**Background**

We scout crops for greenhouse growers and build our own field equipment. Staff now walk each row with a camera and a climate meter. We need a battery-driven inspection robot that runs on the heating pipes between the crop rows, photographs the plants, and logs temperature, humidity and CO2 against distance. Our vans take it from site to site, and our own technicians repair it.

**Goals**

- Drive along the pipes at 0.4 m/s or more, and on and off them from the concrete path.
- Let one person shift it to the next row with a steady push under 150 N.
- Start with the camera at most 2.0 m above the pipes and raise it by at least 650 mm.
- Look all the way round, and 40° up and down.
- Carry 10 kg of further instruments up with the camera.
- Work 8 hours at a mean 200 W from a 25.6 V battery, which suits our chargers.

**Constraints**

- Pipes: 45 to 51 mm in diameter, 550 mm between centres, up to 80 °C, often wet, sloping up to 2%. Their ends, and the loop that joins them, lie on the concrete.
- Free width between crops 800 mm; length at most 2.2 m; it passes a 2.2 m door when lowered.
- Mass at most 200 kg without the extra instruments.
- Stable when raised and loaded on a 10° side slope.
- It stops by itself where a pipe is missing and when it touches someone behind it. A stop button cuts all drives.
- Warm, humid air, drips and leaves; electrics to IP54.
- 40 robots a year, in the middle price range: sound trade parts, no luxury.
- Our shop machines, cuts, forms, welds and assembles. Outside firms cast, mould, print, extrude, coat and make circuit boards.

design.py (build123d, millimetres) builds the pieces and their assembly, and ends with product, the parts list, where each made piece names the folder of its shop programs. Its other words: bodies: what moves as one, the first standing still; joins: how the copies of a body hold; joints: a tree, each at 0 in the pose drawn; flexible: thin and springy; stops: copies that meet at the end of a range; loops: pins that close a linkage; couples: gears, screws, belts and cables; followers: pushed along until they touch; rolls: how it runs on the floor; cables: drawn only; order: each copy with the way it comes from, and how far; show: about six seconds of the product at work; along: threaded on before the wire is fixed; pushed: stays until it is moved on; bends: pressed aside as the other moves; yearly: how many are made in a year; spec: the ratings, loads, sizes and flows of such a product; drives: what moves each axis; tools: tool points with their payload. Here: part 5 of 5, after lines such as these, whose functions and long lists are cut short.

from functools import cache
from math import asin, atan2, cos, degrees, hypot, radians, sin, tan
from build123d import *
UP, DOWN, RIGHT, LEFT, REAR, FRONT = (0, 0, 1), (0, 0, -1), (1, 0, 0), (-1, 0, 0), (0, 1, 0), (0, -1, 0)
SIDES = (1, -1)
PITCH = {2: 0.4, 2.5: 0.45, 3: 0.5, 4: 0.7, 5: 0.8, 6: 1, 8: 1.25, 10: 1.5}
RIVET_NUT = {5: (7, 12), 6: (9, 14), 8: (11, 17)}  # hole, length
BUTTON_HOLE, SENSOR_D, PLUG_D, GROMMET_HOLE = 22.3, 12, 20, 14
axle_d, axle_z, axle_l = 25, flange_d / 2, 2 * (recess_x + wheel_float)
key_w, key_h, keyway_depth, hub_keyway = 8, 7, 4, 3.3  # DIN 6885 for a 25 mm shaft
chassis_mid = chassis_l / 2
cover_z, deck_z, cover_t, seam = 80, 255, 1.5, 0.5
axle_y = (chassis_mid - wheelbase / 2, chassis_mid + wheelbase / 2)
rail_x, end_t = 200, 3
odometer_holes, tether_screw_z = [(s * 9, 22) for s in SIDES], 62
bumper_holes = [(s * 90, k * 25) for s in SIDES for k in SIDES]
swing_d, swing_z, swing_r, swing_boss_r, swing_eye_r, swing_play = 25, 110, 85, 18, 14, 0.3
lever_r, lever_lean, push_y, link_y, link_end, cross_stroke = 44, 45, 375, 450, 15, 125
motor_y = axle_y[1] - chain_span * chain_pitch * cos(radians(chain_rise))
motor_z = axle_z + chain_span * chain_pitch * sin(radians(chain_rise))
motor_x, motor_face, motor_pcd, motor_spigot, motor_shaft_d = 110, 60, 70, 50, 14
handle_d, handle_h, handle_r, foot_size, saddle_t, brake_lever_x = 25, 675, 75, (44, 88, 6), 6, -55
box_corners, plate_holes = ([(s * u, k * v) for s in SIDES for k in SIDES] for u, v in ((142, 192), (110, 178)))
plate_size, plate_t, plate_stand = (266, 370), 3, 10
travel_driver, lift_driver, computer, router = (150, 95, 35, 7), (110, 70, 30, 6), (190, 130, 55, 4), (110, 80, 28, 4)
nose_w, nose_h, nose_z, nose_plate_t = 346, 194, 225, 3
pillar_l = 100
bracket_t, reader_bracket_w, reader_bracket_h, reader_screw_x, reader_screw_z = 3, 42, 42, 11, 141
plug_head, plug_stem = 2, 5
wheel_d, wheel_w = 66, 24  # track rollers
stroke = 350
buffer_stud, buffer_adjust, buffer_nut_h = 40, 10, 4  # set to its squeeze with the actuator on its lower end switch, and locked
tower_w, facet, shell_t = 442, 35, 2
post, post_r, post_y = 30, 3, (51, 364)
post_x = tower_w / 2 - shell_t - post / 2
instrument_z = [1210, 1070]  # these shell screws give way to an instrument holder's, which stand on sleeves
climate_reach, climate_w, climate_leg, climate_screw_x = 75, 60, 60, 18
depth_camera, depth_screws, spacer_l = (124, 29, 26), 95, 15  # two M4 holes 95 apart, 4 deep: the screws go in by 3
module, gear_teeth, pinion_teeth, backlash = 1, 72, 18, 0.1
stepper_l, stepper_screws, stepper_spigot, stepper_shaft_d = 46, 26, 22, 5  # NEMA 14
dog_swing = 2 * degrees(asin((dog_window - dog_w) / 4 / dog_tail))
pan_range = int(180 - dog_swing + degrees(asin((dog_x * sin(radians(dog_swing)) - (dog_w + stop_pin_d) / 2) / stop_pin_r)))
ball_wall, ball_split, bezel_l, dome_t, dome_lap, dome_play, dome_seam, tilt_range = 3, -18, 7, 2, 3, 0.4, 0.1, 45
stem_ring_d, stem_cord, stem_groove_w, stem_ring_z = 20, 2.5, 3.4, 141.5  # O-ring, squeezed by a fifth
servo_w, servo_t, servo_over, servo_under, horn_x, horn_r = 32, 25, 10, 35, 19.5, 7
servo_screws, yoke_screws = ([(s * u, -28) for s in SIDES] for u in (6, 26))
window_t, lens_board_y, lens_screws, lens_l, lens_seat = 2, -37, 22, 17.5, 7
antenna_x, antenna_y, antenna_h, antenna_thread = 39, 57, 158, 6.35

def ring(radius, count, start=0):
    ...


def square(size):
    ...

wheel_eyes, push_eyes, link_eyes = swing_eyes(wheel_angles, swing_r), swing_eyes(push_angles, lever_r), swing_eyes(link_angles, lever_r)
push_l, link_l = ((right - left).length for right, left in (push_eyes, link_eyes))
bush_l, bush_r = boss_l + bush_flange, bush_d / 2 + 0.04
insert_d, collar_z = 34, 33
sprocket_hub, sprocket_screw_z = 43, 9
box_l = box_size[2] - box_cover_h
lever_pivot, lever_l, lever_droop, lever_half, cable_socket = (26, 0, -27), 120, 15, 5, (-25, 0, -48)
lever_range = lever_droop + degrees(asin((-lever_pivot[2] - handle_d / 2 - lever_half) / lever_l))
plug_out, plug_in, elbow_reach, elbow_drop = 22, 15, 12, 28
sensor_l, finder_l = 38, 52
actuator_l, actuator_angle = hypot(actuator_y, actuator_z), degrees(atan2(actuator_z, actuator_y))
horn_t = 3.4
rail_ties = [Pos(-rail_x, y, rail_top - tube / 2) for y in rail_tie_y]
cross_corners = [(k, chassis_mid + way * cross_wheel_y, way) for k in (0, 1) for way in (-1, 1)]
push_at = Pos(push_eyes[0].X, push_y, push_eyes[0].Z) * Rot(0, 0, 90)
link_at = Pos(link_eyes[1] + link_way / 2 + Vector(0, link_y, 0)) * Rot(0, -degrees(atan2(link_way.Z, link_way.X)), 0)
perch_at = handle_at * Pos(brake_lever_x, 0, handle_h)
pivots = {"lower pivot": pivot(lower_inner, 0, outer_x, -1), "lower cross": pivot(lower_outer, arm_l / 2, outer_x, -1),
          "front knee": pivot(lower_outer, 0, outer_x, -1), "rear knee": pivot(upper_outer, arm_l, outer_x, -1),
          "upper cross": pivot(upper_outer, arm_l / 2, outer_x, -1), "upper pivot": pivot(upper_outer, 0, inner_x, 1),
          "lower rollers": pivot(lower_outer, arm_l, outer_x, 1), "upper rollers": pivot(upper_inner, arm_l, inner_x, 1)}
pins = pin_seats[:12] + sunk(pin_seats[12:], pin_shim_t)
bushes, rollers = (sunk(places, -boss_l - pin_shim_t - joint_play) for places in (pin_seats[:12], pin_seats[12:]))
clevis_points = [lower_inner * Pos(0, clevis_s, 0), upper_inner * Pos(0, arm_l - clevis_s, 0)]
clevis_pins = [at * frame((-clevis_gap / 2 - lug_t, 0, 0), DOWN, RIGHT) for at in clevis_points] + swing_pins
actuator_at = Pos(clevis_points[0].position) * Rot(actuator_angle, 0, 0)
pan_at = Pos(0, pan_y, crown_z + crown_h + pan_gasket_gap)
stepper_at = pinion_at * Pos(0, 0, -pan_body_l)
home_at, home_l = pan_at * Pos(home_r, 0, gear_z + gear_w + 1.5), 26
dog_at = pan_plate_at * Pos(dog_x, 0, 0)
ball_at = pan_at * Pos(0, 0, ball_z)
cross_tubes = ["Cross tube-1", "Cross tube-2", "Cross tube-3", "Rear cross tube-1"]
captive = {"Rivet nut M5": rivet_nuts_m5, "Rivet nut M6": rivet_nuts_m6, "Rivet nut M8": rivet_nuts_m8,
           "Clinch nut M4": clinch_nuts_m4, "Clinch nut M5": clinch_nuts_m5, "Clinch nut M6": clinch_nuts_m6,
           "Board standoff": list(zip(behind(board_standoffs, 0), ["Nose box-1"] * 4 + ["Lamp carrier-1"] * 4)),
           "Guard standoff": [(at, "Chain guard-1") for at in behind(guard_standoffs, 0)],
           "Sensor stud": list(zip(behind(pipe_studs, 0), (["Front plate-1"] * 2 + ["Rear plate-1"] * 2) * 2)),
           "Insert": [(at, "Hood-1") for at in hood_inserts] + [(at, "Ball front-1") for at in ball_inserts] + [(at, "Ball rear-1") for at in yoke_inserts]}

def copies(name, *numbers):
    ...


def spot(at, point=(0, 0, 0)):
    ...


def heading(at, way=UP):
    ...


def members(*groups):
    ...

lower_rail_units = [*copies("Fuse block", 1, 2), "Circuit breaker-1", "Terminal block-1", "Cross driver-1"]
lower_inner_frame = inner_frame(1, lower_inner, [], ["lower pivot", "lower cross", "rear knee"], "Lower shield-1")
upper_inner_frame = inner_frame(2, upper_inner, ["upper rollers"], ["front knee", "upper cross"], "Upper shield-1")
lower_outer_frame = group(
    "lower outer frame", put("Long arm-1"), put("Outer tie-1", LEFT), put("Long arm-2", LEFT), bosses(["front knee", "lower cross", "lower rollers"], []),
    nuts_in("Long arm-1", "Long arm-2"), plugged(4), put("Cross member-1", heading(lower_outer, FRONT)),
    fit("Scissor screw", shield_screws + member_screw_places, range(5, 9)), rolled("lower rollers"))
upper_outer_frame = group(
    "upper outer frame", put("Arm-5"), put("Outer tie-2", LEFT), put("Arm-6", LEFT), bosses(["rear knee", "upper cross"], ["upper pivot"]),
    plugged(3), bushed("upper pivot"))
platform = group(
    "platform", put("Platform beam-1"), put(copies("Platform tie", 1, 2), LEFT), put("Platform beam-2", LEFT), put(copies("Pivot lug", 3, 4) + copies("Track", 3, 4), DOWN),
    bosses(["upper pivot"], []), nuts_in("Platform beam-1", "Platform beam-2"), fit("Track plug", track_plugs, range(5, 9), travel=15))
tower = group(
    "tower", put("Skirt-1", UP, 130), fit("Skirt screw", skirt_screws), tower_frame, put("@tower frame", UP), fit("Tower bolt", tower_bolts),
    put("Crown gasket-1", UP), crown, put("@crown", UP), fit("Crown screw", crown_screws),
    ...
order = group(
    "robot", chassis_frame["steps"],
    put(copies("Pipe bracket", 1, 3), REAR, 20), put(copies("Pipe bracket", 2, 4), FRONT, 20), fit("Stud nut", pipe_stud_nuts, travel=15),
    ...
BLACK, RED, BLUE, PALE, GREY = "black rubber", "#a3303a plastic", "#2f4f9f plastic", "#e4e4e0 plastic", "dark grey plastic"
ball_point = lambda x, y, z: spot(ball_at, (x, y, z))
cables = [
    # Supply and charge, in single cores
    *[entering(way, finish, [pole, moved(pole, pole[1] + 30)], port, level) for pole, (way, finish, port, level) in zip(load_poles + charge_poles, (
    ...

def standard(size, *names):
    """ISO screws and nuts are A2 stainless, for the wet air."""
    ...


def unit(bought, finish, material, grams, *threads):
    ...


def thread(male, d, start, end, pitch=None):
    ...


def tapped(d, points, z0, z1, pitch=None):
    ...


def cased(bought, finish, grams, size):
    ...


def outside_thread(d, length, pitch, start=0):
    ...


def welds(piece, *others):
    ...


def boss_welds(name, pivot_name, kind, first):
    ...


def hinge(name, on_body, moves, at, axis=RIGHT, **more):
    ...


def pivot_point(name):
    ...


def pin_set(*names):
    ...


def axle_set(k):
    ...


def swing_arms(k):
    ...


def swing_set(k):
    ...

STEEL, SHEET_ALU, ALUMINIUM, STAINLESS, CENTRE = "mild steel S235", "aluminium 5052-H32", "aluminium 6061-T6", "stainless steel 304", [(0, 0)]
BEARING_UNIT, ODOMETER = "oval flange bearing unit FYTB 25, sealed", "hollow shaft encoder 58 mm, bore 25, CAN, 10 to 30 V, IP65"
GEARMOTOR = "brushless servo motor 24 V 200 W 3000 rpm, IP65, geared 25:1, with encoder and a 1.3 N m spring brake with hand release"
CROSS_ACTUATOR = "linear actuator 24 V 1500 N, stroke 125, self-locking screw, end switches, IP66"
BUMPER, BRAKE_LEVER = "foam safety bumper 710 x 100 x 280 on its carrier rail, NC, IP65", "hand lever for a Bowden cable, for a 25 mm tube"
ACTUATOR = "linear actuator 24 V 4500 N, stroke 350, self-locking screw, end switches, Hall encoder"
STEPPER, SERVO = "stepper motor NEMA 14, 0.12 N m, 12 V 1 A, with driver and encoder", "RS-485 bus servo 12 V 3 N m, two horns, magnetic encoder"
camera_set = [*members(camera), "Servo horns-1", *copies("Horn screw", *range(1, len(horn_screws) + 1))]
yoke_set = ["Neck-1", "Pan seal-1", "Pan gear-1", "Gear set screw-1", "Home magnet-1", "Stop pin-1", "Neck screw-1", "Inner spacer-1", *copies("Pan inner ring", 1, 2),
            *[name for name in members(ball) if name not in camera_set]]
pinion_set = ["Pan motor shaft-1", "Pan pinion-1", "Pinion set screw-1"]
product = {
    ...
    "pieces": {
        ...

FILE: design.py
        **standard("ISO4026 M3x4", "Pinion set screw"), **standard("ISO4026 M4x4", "Odometer set screw"), **standard("ISO4026 M4x6", "Gear set screw"),
        **standard("ISO4026 M5x5", "Bearing set screw"), **standard("ISO4026 M5x8", "Sprocket set screw"),
        **standard("ISO4035 M12x1", "Sensor nut"), **standard("ISO4035 M5", "Home nut"), **standard("ISO4035 M8", "Buffer nut"),
        **standard("CLINCH M4", "Clinch nut M4"), **standard("CLINCH M5", "Clinch nut M5"), **standard("CLINCH M6", "Clinch nut M6"),
        **standard("INSERT M3x5", "Insert"), **standard("STUD M4x12", "Sensor stud"), **standard("ISO2338 5x12", "Stop pin"),
        **standard("STANDOFF M3x8", "Board standoff"), **standard("STANDOFF M5x40", "Guard standoff"),
        **standard("DIN6799 12", "Pin clip"), **standard("DIN6799 10", "Clevis clip"),
        **standard("MAGNET 4x2", "Home magnet"),
        **standard("BEARING 6804", "Pan outer ring", "Pan inner ring"),  # sealed; a push fit, shut in by shoulders, spacers, motor plate and gear
        **{f"Rivet nut M{d}": unit(f"flush rivet nut M{d}", "stainless steel", STAINLESS, grams, *tapped(d, CENTRE, 0, -RIVET_NUT[d][1])) for d, grams in ((5, 2), (6, 4), (8, 6))},
        "Thumb screw": unit("knurled thumb screw M5x14, stainless", "stainless steel", STAINLESS, 16, outside_thread(5, 14, PITCH[5])),
        "Pillar": unit("hexagon pillar M5x100, male and female", "zinc steel", STEEL, 42, outside_thread(5, 8, PITCH[5]), *tapped(5, CENTRE, pillar_l, pillar_l - 12)),
        "Panel nut": unit("panel nut M22x1", "black plastic", "PA6", 2, *tapped(22, CENTRE, 0, 5, 1)),
        "Plug nut": unit("lock nut M20x1.5", "black plastic", "PA6", 2, *tapped(PLUG_D, CENTRE, 0, 5, 1.5)),
        "Antenna nut": unit("SMA nut 1/4-36", "brass", "brass C360", 0.4, *tapped(antenna_thread, CENTRE, 0, 2, 0.706)),
        "Wheel key": unit("parallel key DIN 6885 A 8x7x56", "steel", "steel C45", 24),
        "Sprocket key": unit("parallel key DIN 6885 A 8x7x22", "steel", "steel C45", 9),
        "Wheel washer": unit("large washer ISO 7094 M10", "zinc steel", STEEL, 19),
        # Each pack of shims is drawn as one ring, at its middle thickness
        "Pin shim": unit("shim rings DIN 988 16 x 22 x 0.5, pack of four", "stainless steel", STAINLESS, 2.8),
        **{name: unit("shim rings DIN 988 25 x 35 x 0.5, pack of six", "stainless steel", STAINLESS, 11) for name in ("Wheel shim", "Swing shim")},
        "Camera spacer": unit("spacer sleeve 9 x 4.3 x 15", "aluminium", ALUMINIUM, 2),
        "Bumper spacer": unit("spacer ring 12 x 6.4 x 3", "stainless steel", STAINLESS, 2),
        "Saddle washer": unit("saddle washer M6 for a 25 mm tube", "aluminium", ALUMINIUM, 3),
        "Dog screw": unit("shoulder screw ISO 7379 8 x 20, M6", "stainless steel", STAINLESS, 15, outside_thread(6, 11, PITCH[6])),
        "Swing bush": unit("flanged polymer bush 25 x 28 x 11", "black plastic", "acetal (POM)", 3),
        **{name: unit(f"slit sealing grommet for a 14 mm hole in {t} mm sheet, for {wires}", BLACK, "rubber EPDM", 1)
           for name, t, wires in (("Deck grommet", cover_t, "one 5 mm cable"), ("Nose grommet", nose_plate_t, "one 4 mm cable"), ("Twin grommet", nose_plate_t, "two wires"),
                                  ("Triple grommet", nose_plate_t, "three wires"), ("Tower grommet", shell_t, "one 4 mm cable"))},
        "Tyre": unit("polyurethane roller sleeve 80 x 59 x 70, 92 Shore A, for 90 C", BLACK, "TPU", 188),
        **{name: unit(f"self-adhesive EPDM sponge 3 mm, cut to {size}", BLACK, "foam", grams)
           for name, size, grams in (("Battery pad", "40 x 250", 4), ("Lid gasket", "the hatch's rim", 18), ("Nose gasket", "the nose's rim", 3),
                                     ("Crown gasket", "the crown's foot", 17), ("Cap gasket", "the cap's rim", 6), ("Panel gasket", "30 x 940", 11),
                                     ("Ball gasket", "the ball's rim", 1))},
        "Pan gasket": unit("flat EPDM flange gasket 74 x 46 x 1, four holes", BLACK, "rubber EPDM", 3),
        "Pan seal": unit("V-ring seal VA 35", BLACK, "rubber NBR", 2),
        "Stem ring": {"bought": f"ORING {stem_ring_d}x{stem_cord}"},
        "Lamp seal": unit("EPDM angle seal, cut and bonded to a ring of 172", BLACK, "rubber EPDM", 16),
        "Rest buffer": unit("rubber buffer 30 x 20 with M8 x 40 stud, 55 Shore A", BLACK, "rubber NR", 38, outside_thread(8, buffer_stud, PITCH[8])),
        "Rest insert": unit("threaded insert M8 for 50 x 25 x 2 tube", "black plastic", "PA6-GF30", 28, *tapped(8, CENTRE, plug_head, -20)),
        "Track plug": unit("rubber blanking plug for a 12.5 mm hole", BLACK, "rubber EPDM", 1),
        "Guard plug": unit("rubber blanking plug for a 22 mm hole", BLACK, "rubber EPDM", 1.6),
        **{name: unit("cable tie 4.8 x 300, UV-stable", "black plastic", "PA6", 2) for name in ("Rail tie", "Conduit tie")},  # drawn without its head
        "Frame plug": unit("ribbed end plug for 40 x 40 x 2 tube", "black plastic", "HDPE", 5),
        "Link plug": unit("ribbed end plug for 30 x 30 x 2 tube", "black plastic", "HDPE", 3),
        "Shaft plug": unit("ribbed end plug for 25 x 2 round tube", "black plastic", "HDPE", 3),
        "Arm plug": unit("ribbed end plug for 50 x 25 x 2 tube", "black plastic", "HDPE", 4),
        "Wire splice": unit("sealed crimp splice for one wire", "white plastic", "PA6", 0.6),
        "Probe clip": unit("P-clip 12 mm", "#e4e4e0 plastic", "PA6", 1),

        "Bearing housing": unit(BEARING_UNIT, "dark grey paint", "cast iron", 480),
        "Bearing insert": unit(BEARING_UNIT, "steel", "bearing steel 100Cr6", 120, thread(False, 5, (0, insert_d / 2, collar_z), (0, axle_d / 2, collar_z))),
        "Odometer": unit(ODOMETER, "aluminium", ALUMINIUM, 220, *tapped(3, odometer_holes, 0, 8)),
        "Torque arm": {**unit("sprung torque arm for a 58 mm hollow shaft encoder", "stainless steel", "stainless spring steel 301", 7), "flexible": True},
        "Odometer hub": unit(ODOMETER, "stainless steel", STAINLESS, 90, thread(False, 4, (0, 16.5, 43), (0, axle_d / 2, 43))),
        "Gearmotor": unit(GEARMOTOR, "black paint", ALUMINIUM, 3100, *tapped(5, ring(motor_pcd / 2, 4, 45), 0, -12)),
        "Gearmotor shaft": unit(GEARMOTOR, "steel", "steel C45", 70),
        **{name: unit(f"sprocket 06B-1, 18 teeth, bore {bore} with keyway", "blackened steel", "steel C45", grams,
                      thread(False, 5, (sprocket_hub / 2, 0, sprocket_screw_z), (bore / 2 + depth, 0, sprocket_screw_z)))
           for name, bore, depth, grams in (("Axle sprocket", axle_d, hub_keyway, 215), ("Motor sprocket", motor_shaft_d, 2.3, 285))},
        "Chain": unit("lube-free, nickel-plated roller chain 06B-1, 44 links with connecting link", "steel", "steel C45", 175),
        "Lift actuator": unit(ACTUATOR, "#2a2b30 paint", ALUMINIUM, 4300),
        "Actuator rod": unit(ACTUATOR, "stainless steel", STAINLESS, 900),
        "Cross actuator": unit(CROSS_ACTUATOR, "#2a2b30 paint", ALUMINIUM, 1300),
        "Cross rod": unit(CROSS_ACTUATOR, "stainless steel", STAINLESS, 280),
        "Cross wheel": unit("castor wheel 80 x 30, polyurethane on polyamide, plain bore 12, 120 kg", "#3a3c42 plastic", "PA6", 120),
        "Lever perch": unit(BRAKE_LEVER, "black paint", ALUMINIUM, 80, *tapped(6, CENTRE, -handle_d / 2, -35)),
        "Brake lever": unit(BRAKE_LEVER, "aluminium", ALUMINIUM, 32),
        "Battery": unit("LiFePO4 battery 25.6 V 80 Ah, IP65, with protection board, thermistor, sealed sockets and sunk handles", "#2a55b0 plastic", "ABS", 18000),
        "Control box": unit("enclosure 300 x 400 x 150, IP66, drilled to order", "light grey paint", ALUMINIUM, 1900,
                            *tapped(5, plate_holes, plate_stand, plate_stand - 8), *tapped(5, box_corners, box_l, box_l - 14)),
        "Control cover": unit("cover with gasket for an enclosure 300 x 400", "light grey paint", ALUMINIUM, 780),
        "Gland plate": unit("split cable gland plate, 16 ways, IP65", "black plastic", "PA6-GF30", 120),
        "Travel driver": unit("brushless servo driver 24 V 20 A, CAN, with soft start, brake output, and limit, halt and enable inputs for 5 to 30 V", "black paint", ALUMINIUM, 550),
        "Lift driver": unit("DC motor driver 24 V 15 A, CAN, with soft start, encoder input, enable input for 5 to 30 V and two outputs", "black paint", ALUMINIUM, 260),
        "Cross driver": unit("DC motor driver 24 V 7 A, CAN, with direction and enable inputs for 5 to 30 V, rail clip", "dark grey plastic", "PA6 V0", 120),
        "Circuit breaker": unit("electronic circuit breaker 12 V, 4 current-limiting channels set to 4, 3, 3 and 1 A, rail clip", "light grey plastic", "PA6 V0", 160),
        "Converter": unit("DC converter 24 V to 12 V 8 A, current-limited, rail clip", "aluminium", ALUMINIUM, 300),
        "Contactor": unit("contactor 32 A at 24 V DC, coil 24 V with suppressor, mirror contact, rail clip", "dark grey plastic", "PA6 V0", 330),
        "Computer": cased("fanless computer 12 V 30 W, CAN, USB 3", "dark grey paint", 1500, computer),
        "Radio": cased("WiFi and 4G router 12 V 5 W", "black paint", 280, router),
        "Mounting rail": unit("mounting rail EN 60715 35 x 7.5", "zinc steel", STEEL, 65),
        # The row of terminals is drawn as one piece
        "Terminal block": unit("rail terminals: 9 triple-deck of 2.5 mm2, with bridges and end stops", "light grey plastic", "PA6 V0", 170),
        "Fuse block": unit("blade fuse block, 4 ways with negative bus, 32 V 60 A, rail clip", "black plastic", "PA6 V0", 160),
        "Safety relay": unit("configurable safety relay 24 V, 8 inputs for 11 to 30 V, 3 contacts, feedback loop, manual reset, rail clip", "yellow plastic", "PA6 V0", 260),
        "Fuse holder": unit("panel fuse holder 10 x 38 with 30 A DC fuse, 22 mm", "black plastic", "PA6 V0", 40, outside_thread(22, 16, 1)),
        "Isolator": unit("rotary isolator 48 V 40 A, 22 mm", "#c0281e plastic", "PA6 V0", 110, outside_thread(22, 16, 1)),
        "Charge socket": unit("charge socket 30 A with cap, 22 mm", "black plastic", "PA6 V0", 45, outside_thread(22, 16, 1)),
        "Stop button": unit("emergency stop button, two NC contacts, 22 mm", "#c0281e plastic", "PA6 V0", 60, outside_thread(22, 16, 1)),
        "Reset button": unit("push button, one NO contact, 22 mm", "#2a55b0 plastic", "PA6 V0", 35, outside_thread(22, 16, 1)),
        "Cross switch": unit("selector switch, two NO contacts, spring return to off, 22 mm", "black plastic", "PA6 V0", 55, outside_thread(22, 16, 1)),
        "Signal lamp": unit("flashing signal lamp with buzzer 24 V 1 W, 22 mm", "#f0a020 plastic", "PC", 30, outside_thread(22, 16, 1)),
        "Bumper strip": unit(BUMPER, BLACK, "foam", 1250),
        "Bumper rail": unit(BUMPER, "aluminium", ALUMINIUM, 900, *tapped(6, bumper_holes, 0, 8)),
        "Bulkhead plug": unit("bulkhead connector M20, 12 poles, 15 A, keyed", "black plastic", "PA6 V0", 30, outside_thread(PLUG_D, plug_in, 1.5)),
        "Elbow plug": unit("angled bulkhead connector M20, 12 poles, 15 A, keyed", "#33353a plastic", "PA6 V0", 35, outside_thread(PLUG_D, plug_in, 1.5)),
        "Range sensor": unit("ultrasonic range sensor M12, 12 V, two switching outputs", "white plastic", "PBT-GF30", 20, outside_thread(SENSOR_D, 28, 1)),
        "Light sensor": unit("light sensor M12, 65535 lx, 12 V", "#f0ead8 plastic", "PBT-GF30", 20, outside_thread(SENSOR_D, 28, 1)),
        **{name: unit(f"{kind}, 12 V, IP67", "dark grey paint", "brass C360", 28, outside_thread(SENSOR_D, 0, 1, finder_l)) for name, kind in (
            ("Row end sensor", "photoelectric sensor M12 with background suppression, set to 30 mm"),
            ("Pipe sensor", "laser distance sensor M12 for 10 V and up, with two switching outputs, set to 90 and 180 mm"),
            ("Stowed sensor", "inductive sensor M12, 4 mm, normally open"))},
        "Home sensor": unit("Hall sensor M5, 12 V", "stainless steel", STAINLESS, 4, outside_thread(5, 0, PITCH[5], home_l)),
        "Temperature probe": unit("temperature probe 12 x 66, 5 V", "#e4e4e0 plastic", "ABS", 12),
        "Tag reader": unit("RFID reader 12 V, RS-485", "#0aa2f0 plastic", "ABS", 140, *tapped(4, [(s * reader_screw_x, 0) for s in SIDES], 0, -8)),
        "Climate probe": unit("temperature, humidity and CO2 probe in a louvred shield, 12 V, RS-485", "white plastic", "ASA", 260,
                              *tapped(4, [(s * climate_screw_x, 0) for s in SIDES], 0, -8)),
        "Fan": unit("fan 92 x 25, 12 V 2 W", "black plastic", "PBT-GF30", 90),
        "Fan filter": unit("louvred filter guard with mat for a 92 mm fan, IP54", "black plastic", "ABS", 30),
        "Depth camera": unit("stereo depth camera 124 x 29 x 26, USB 3", "black plastic", ALUMINIUM, 116, *tapped(4, [(s * depth_screws / 2, 0) for s in SIDES], 0, 4)),
        "Camera module": unit("camera module 8 MP with M12 lens, USB", "black plastic", "FR4", 14),
        "Pan motor": unit(STEPPER, "black paint", ALUMINIUM, 210, *tapped(3, square(stepper_screws), 0, 4.5)),
        "Pan motor shaft": unit(STEPPER, "steel", STAINLESS, 7),
        "Tilt servo": unit(SERVO, "black plastic", "PA6-GF30", 50,
                           *[thread(False, 2.5, (s * servo_w / 2, y, z), (s * (servo_w / 2 - 7), y, z)) for s in SIDES for y, z in servo_screws]),
        "Servo horns": unit(SERVO, "aluminium", ALUMINIUM, 8,
                            *[thread(False, 3, (s * horn_x, y, z), (s * (horn_x - horn_t), y, z)) for s in SIDES for y, z in ring(horn_r, 4, 45)]),
        "Antenna": unit("angled whip antenna with sealed SMA bulkhead, IP67", "#3a3c42 plastic", "ABS", 14, outside_thread(antenna_thread, 11, 0.706)),
    },
    "bodies": {
        "chassis": ["Right rail-1"],
        "front axle": ["Idle axle-1", "Odometer hub-1", "Odometer set screw-1", *axle_set(1)],
        "rear axle": ["Drive axle-1", "Axle sprocket-1", "Sprocket key-1", "Sprocket set screw-1", *axle_set(2)],
        "motor shaft": ["Gearmotor shaft-1", "Motor sprocket-1", "Sprocket set screw-2"],
        # The four rollers spin on their pins, but are listed with their arms
        "lower inner arms": members(lower_inner_frame) + ["Clevis pin-1", "Clevis clip-1", *copies("Conduit tie", 1, 2)],
        "lower outer arms": members(lower_outer_frame) + pin_set("lower cross", "front knee"),
        "upper inner arms": members(upper_inner_frame) + ["Clevis pin-2", "Clevis clip-2"],
        "upper outer arms": members(upper_outer_frame) + pin_set("rear knee", "upper cross") + copies("Conduit tie", 3, 4, 5),
        "actuator": ["Lift actuator-1"],
        "rod": ["Actuator rod-1"],
        "platform": [name for name in members(platform, tower) if name not in [*yoke_set, *camera_set, *pinion_set, "Pan dog-1"]] + pin_set("upper pivot"),
        "pinion": pinion_set,
        "yoke": yoke_set,
        "camera": camera_set,
        "dog": ["Pan dog-1"],
        "right swing": swing_set(1),
        "left swing": swing_set(2),
        "swing link": ["Swing link-1", *copies("Link plug", 1, 2)],
        "cross actuator": ["Cross actuator-1"],
        "cross rod": ["Cross rod-1"],
        **{f"cross wheel {k}": [f"Cross wheel-{k}"] for k in range(1, 5)},
        "brake lever": ["Brake lever-1"],
    },
    "joins": [
        # MIG fillets on the steel frames
        *[join for k, name in enumerate(("Right rail-1", "Left rail-1"), 1) for join in
          welds(name, *cross_tubes, "Rear tie-1", *copies("Deck prop", *range(k, 9, 2)), *copies("Bearing plate", k, k + 2),
                *copies("Hanger lug", 2 * k - 1, 2 * k), "Front plate-1", "Rear plate-1")],
        *welds("Cross tube-1", "Pivot lug-1", "Pivot lug-2"), *welds("Cross tube-2", "Track-1", "Track-2"), *welds("Cross tube-3", "Track-1", "Track-2", "Rest post-1"),
        *welds("Handle-1", "Handle foot-1", "Handle foot-2"), *welds("Swing shaft-1", *swing_arms(1)), *welds("Swing shaft-2", *swing_arms(2)),
        *welds("Front tie-1", "Arm-1", "Arm-2", "Actuator lug-1", "Actuator lug-2"), *welds("Inner tie-1", "Arm-1", "Arm-2"),
        *welds("Front tie-2", "Arm-3", "Arm-4"), *welds("Inner tie-2", "Arm-3", "Arm-4", "Actuator lug-3", "Actuator lug-4"),
        *welds("Outer tie-1", "Long arm-1", "Long arm-2"), *welds("Outer tie-2", "Arm-5", "Arm-6"),
        *[join for name, kind, first in (("lower pivot", "Pivot lug", 1), ("lower cross", "Long arm", 1), ("front knee", "Long arm", 1), ("rear knee", "Arm", 5),
                                         ("upper cross", "Arm", 5), ("upper pivot", "Pivot lug", 3), ("lower rollers", "Long arm", 1), ("upper rollers", "Arm", 3))
          for join in boss_welds("Pin boss", name, kind, first)],
        *[join for name, first in zip(pivots, (1, 1, 3, 1, 3, 5)) for join in boss_welds("Bush boss", name, "Arm", first)],
        *welds("Platform tie-1", "Platform beam-1", "Platform beam-2", "Pivot lug-3", "Pivot lug-4"),
        *welds("Platform beam-1", "Track-3", "Platform tie-2"), *welds("Platform beam-2", "Track-4", "Platform tie-2"),
        # TIG on the aluminium; the shell's seams are ground flush
        *[join for plate in ("Tower base-1", "Tower cap-1") for join in welds(plate, "Front post-1", "Front post-2", "Right rear post-1", "Left rear post-1")],
        *welds("Front panel-1", "Lower panel-1"), *welds("Crown strip-1", "Crown face-1", "Crown back-1"),
        *[[f"{name}-{k}", host, "crimp" if "Rivet" in name else "press"] for name, pairs in captive.items() for k, (_, host) in enumerate(pairs, 1)],
        *[[f"Bush-{k}", f"Bush boss-{k}", "press"] for k in range(1, len(bushes) + 1)],
        *[[f"Swing bush-{k}", f"Swing hanger-{k}", "press"] for k in range(1, 5)],
        *[[f"Arm plug-{2 * k + i}", name, "press"] for k, name in enumerate(copies("Arm", *range(1, 7)) + copies("Long arm", 1, 2)) for i in (1, 2)],
        *[[f"Frame plug-{2 * k + i}", name, "press"] for k, name in enumerate([*cross_tubes, *copies("Deck prop", *range(1, 9)), "Rear tie-1"]) for i in (1, 2)],
        *[[f"Track plug-{2 * k + i}", f"Track-{k + 1}", "press"] for k in range(4) for i in (1, 2)],
        *[[f"Link plug-{k}", "Swing link-1", "press"] for k in (1, 2)],
        *[[f"Shaft plug-{2 * k + i}", f"Swing shaft-{k + 1}", "press"] for k in range(2) for i in (1, 2)],
        ["Guard plug-1", "Chain guard-1", "press"], ["Rest insert-1", "Rest post-1", "press"], ["Stop pin-1", "Pan gear-1", "press"],
        *[[f"{name} grommet-1", "Nose plate-1", "snap"] for name in ("Twin", "Triple")],
        *[[f"Pin clip-{k}", f"Pivot pin-{k}", "snap"] for k in range(1, len(pins) + 1)],
        *[[f"Clevis clip-{k}", f"Clevis pin-{k}", "snap"] for k in range(1, len(clevis_pins) + 1)],
        *[[f"Tyre-{k}", f"Wheel-{k}", "glue"] for k in range(1, 5)],  # stretched on, over polyurethane adhesive
        ["Battery-1", "Battery tray-1", "rests"],  # with 1 of play between the tray's walls and the strap's legs
        ["Battery pad-1", "Battery strap-1", "glue"], ["Lid gasket-1", "Deck-1", "glue"], ["Nose gasket-1", "Nose plate-1", "glue"],
        ["Cap gasket-1", "Tower cap-1", "glue"], *[[f"Panel gasket-{k}", f"Side panel-{(k + 1) // 2}", "glue"] for k in range(1, 5)],
        ["Ball gasket-1", "Ball rear-1", "glue"], ["Pan seal-1", "Neck-1", "press"],
        ["Crown gasket-1", "Tower cap-1", "glue"], ["Lamp seal-1", "Front panel-1", "glue"], ["Hood window-1", "Hood-1", "glue"],
        *[[f"Rail tie-{k}", "Left rail-1", "tie"] for k in range(1, len(rail_ties) + 1)],
        *[[f"Conduit tie-{k}", name, "tie"] for k, name in enumerate(["Arm-2"] * 2 + ["Arm-6"] * 3, 1)],
        *[[name, "Mounting rail-1", "snap"] for name in (*copies("Contactor", 1, 2), "Safety relay-1", *copies("Converter", 1, 2))],
        *[[name, "Mounting rail-2", "snap"] for name in lower_rail_units],
        *[[f"Lamp face-{k}", f"Lamp housing-{k}", "glue"] for k in (1, 2)],  # silicone; a lamp is changed whole, by its three rear screws
        ["Ball window-1", "Ball front-1", "glue"], ["Home magnet-1", "Pan gear-1", "glue"], ["Temperature probe-1", "Probe clip-1", "clamp"],
    ],

    "joints": [
        hinge("travel", "chassis", "rear axle", (0, axle_y[1], axle_z)),
        hinge("front wheels", "chassis", "front axle", (0, axle_y[0], axle_z)),
        hinge("travel motor", "chassis", "motor shaft", (motor_x, motor_y, motor_z)),
        hinge("lower pivot", "chassis", "lower inner arms", pivot_point("lower pivot")),
        hinge("lower cross", "lower inner arms", "lower outer arms", pivot_point("lower cross")),
        hinge("front knee", "lower outer arms", "upper inner arms", pivot_point("front knee")),
        hinge("rear knee", "lower inner arms", "upper outer arms", pivot_point("rear knee")),
        hinge("upper pivot", "upper outer arms", "platform", pivot_point("upper pivot")),
        hinge("actuator foot", "lower inner arms", "actuator", spot(actuator_at)),
        {"name": "lift", "type": "slide", "on": "actuator", "moves": "rod", "at": spot(actuator_at, (0, actuator_l / 2, 0)), "axis": heading(actuator_at, REAR),
         "range": [0, stroke]},  # ended by the actuator's own switches
        hinge("pan", "platform", "yoke", spot(pan_at), UP, range=[-pan_range, pan_range]),  # the controller works within 180 of the home sensor
        hinge("pan dog", "platform", "dog", spot(dog_at), UP, range=[-dog_swing, dog_swing]),
        hinge("pan motor", "platform", "pinion", spot(stepper_at), UP),
        hinge("tilt", "yoke", "camera", spot(ball_at), range=[-tilt_range, tilt_range]),
        *[hinge(name, "chassis", name, (s * rail_x, chassis_mid, swing_z), REAR) for name, s in zip(("right swing", "left swing"), SIDES)],
        *[hinge(f"cross wheel {n}", ("right swing", "left swing")[k], f"cross wheel {n}", (wheel_eyes[k].X, y, swing_z), REAR) for n, (k, y, _) in enumerate(cross_corners, 1)],
        hinge("swing link", "right swing", "swing link", spot(link_at, (link_l / 2, 0, 0)), REAR),
        hinge("cross actuator foot", "right swing", "cross actuator", spot(push_at), REAR),
        {"name": "cross wheels", "type": "slide", "on": "cross actuator", "moves": "cross rod", "at": spot(push_at, (0, push_l / 2, 0)), "axis": LEFT,
         "range": [0, cross_stroke]},  # ended by the actuator's own switches, with the wheels under their shafts
        hinge("brake lever", "chassis", "brake lever", spot(perch_at, lever_pivot), FRONT, range=[0, lever_range], holds_by="hand"),
    ],
    "stops": [
        *[{"joint": "pan", "at": s * pan_range, "between": ["Pan dog-1", "Pan motor plate-1"]} for s in SIDES],
        *[{"joint": "pan dog", "at": s * dog_swing, "between": ["Pan dog-1", "Pan motor plate-1"]} for s in SIDES],
        {"joint": "brake lever", "at": 0, "between": ["Brake lever-1", "Lever perch-1"]},
        {"joint": "brake lever", "at": lever_range, "between": ["Brake lever-1", "Handle-1"]},
    ],
    "followers": [{"joint": "pan dog", "between": ["Pan dog-1", "Stop pin-1"], "pushed": True}],
    "bends": [["Rest buffer-1", "Platform tie-2"], ["Pan seal-1", "Pan housing-1"]],
    "loops": [
        {"between": ["swing link", "left swing"], "at": spot(link_at, (-link_l / 2, 0, 0)), "axis": REAR},
        {"between": ["cross rod", "left swing"], "at": spot(push_at, (0, push_l, 0)), "axis": REAR},
        {"between": ["upper inner arms", "upper outer arms"], "at": pivot_point("upper cross"), "axis": RIGHT},
        {"between": ["rod", "upper inner arms"], "at": spot(clevis_points[1]), "axis": RIGHT},
        {"between": ["chassis", "lower outer arms"], "type": "slot", "along": REAR, "at": spot(rollers[0], (0, 0, bush_l - wheel_w / 2)), "axis": RIGHT},
        {"between": ["platform", "upper inner arms"], "type": "slot", "along": REAR, "at": spot(rollers[2], (0, 0, bush_l - wheel_w / 2)), "axis": RIGHT},
    ],
    "couples": [
        {"follows": "travel motor", "drive": "travel", "between": ["Motor sprocket-1", "Axle sprocket-1"], "belt": "Chain-1"},
        {"follows": "pan motor", "drive": "pan", "ratio": -gear_teeth / pinion_teeth, "between": ["Pan pinion-1", "Pan gear-1"]},
    ],
    # It is rolled on its flanges, as on the concrete path; in the row it runs on its tyres, 251 a turn
    "rolls": {"along": FRONT, "wheels": [["travel", "Wheel-3"], ["front wheels", "Wheel-1"]], "driven_by": "travel"},
    "drives": [
        # The travel motor gives 0.64 N m (200 W at 3000 rpm); its 25:1 gearbox and the 1:1 chain pass on 90%
        {"joint": "travel", "by": ["Gearmotor-1", "Gearmotor shaft-1"], "rated": 14, "peak": 28, "speed": 600, "brake": True},  # as set in the driver: 0.42 m/s on the tyres
        {"joint": "lift", "by": ["Lift actuator-1", "Actuator rod-1"], "rated": 4500, "peak": 4500, "speed": 10},  # raises the tower by 730
        {"joint": "pan", "by": ["Pan motor-1", "Pan motor shaft-1"], "rated": 0.3, "peak": 0.45, "speed": 60},
        {"joint": "tilt", "by": ["Tilt servo-1", "Servo horns-1"], "rated": 1, "peak": 3, "speed": 60},
        {"joint": "cross wheels", "by": ["Cross actuator-1", "Cross rod-1"], "rated": 1500, "peak": 1500, "speed": 15},  # lifting the robot takes 1000 N
    ],
    "tools": [{"on": "Front post-1", "at": (post_x + post / 2, post_y[0], instrument_z[0]), "payload_kg": 10},
              {"on": "Camera module-1", "at": ball_point(0, lens_board_y - lens_l, 0), "payload_kg": 0}],
    "cables": cables,
    "order": order,
    "show": [{"move": {"travel": 360}, "seconds": 1.5}, {"move": {"lift": stroke}, "seconds": 2}, {"light": True, "seconds": 0.3},
             {"move": {"pan": 90, "tilt": 35}, "seconds": 1}, {"move": {"pan": -90, "tilt": -30}, "seconds": 1.4},
             {"move": {"pan": 0, "tilt": 0, "lift": 0, "travel": 0}, "seconds": 2}],
    "spec": {"grams": 150000, "volts": 25.6, "watts": 200, "run_hours": 8,
             "work": [{"drive": "lift", "by": "motor", "out": "lower pivot", "travel": 28, "newtons": 150000, "rated": 4500}]},  # the payload's moment on the arms
}
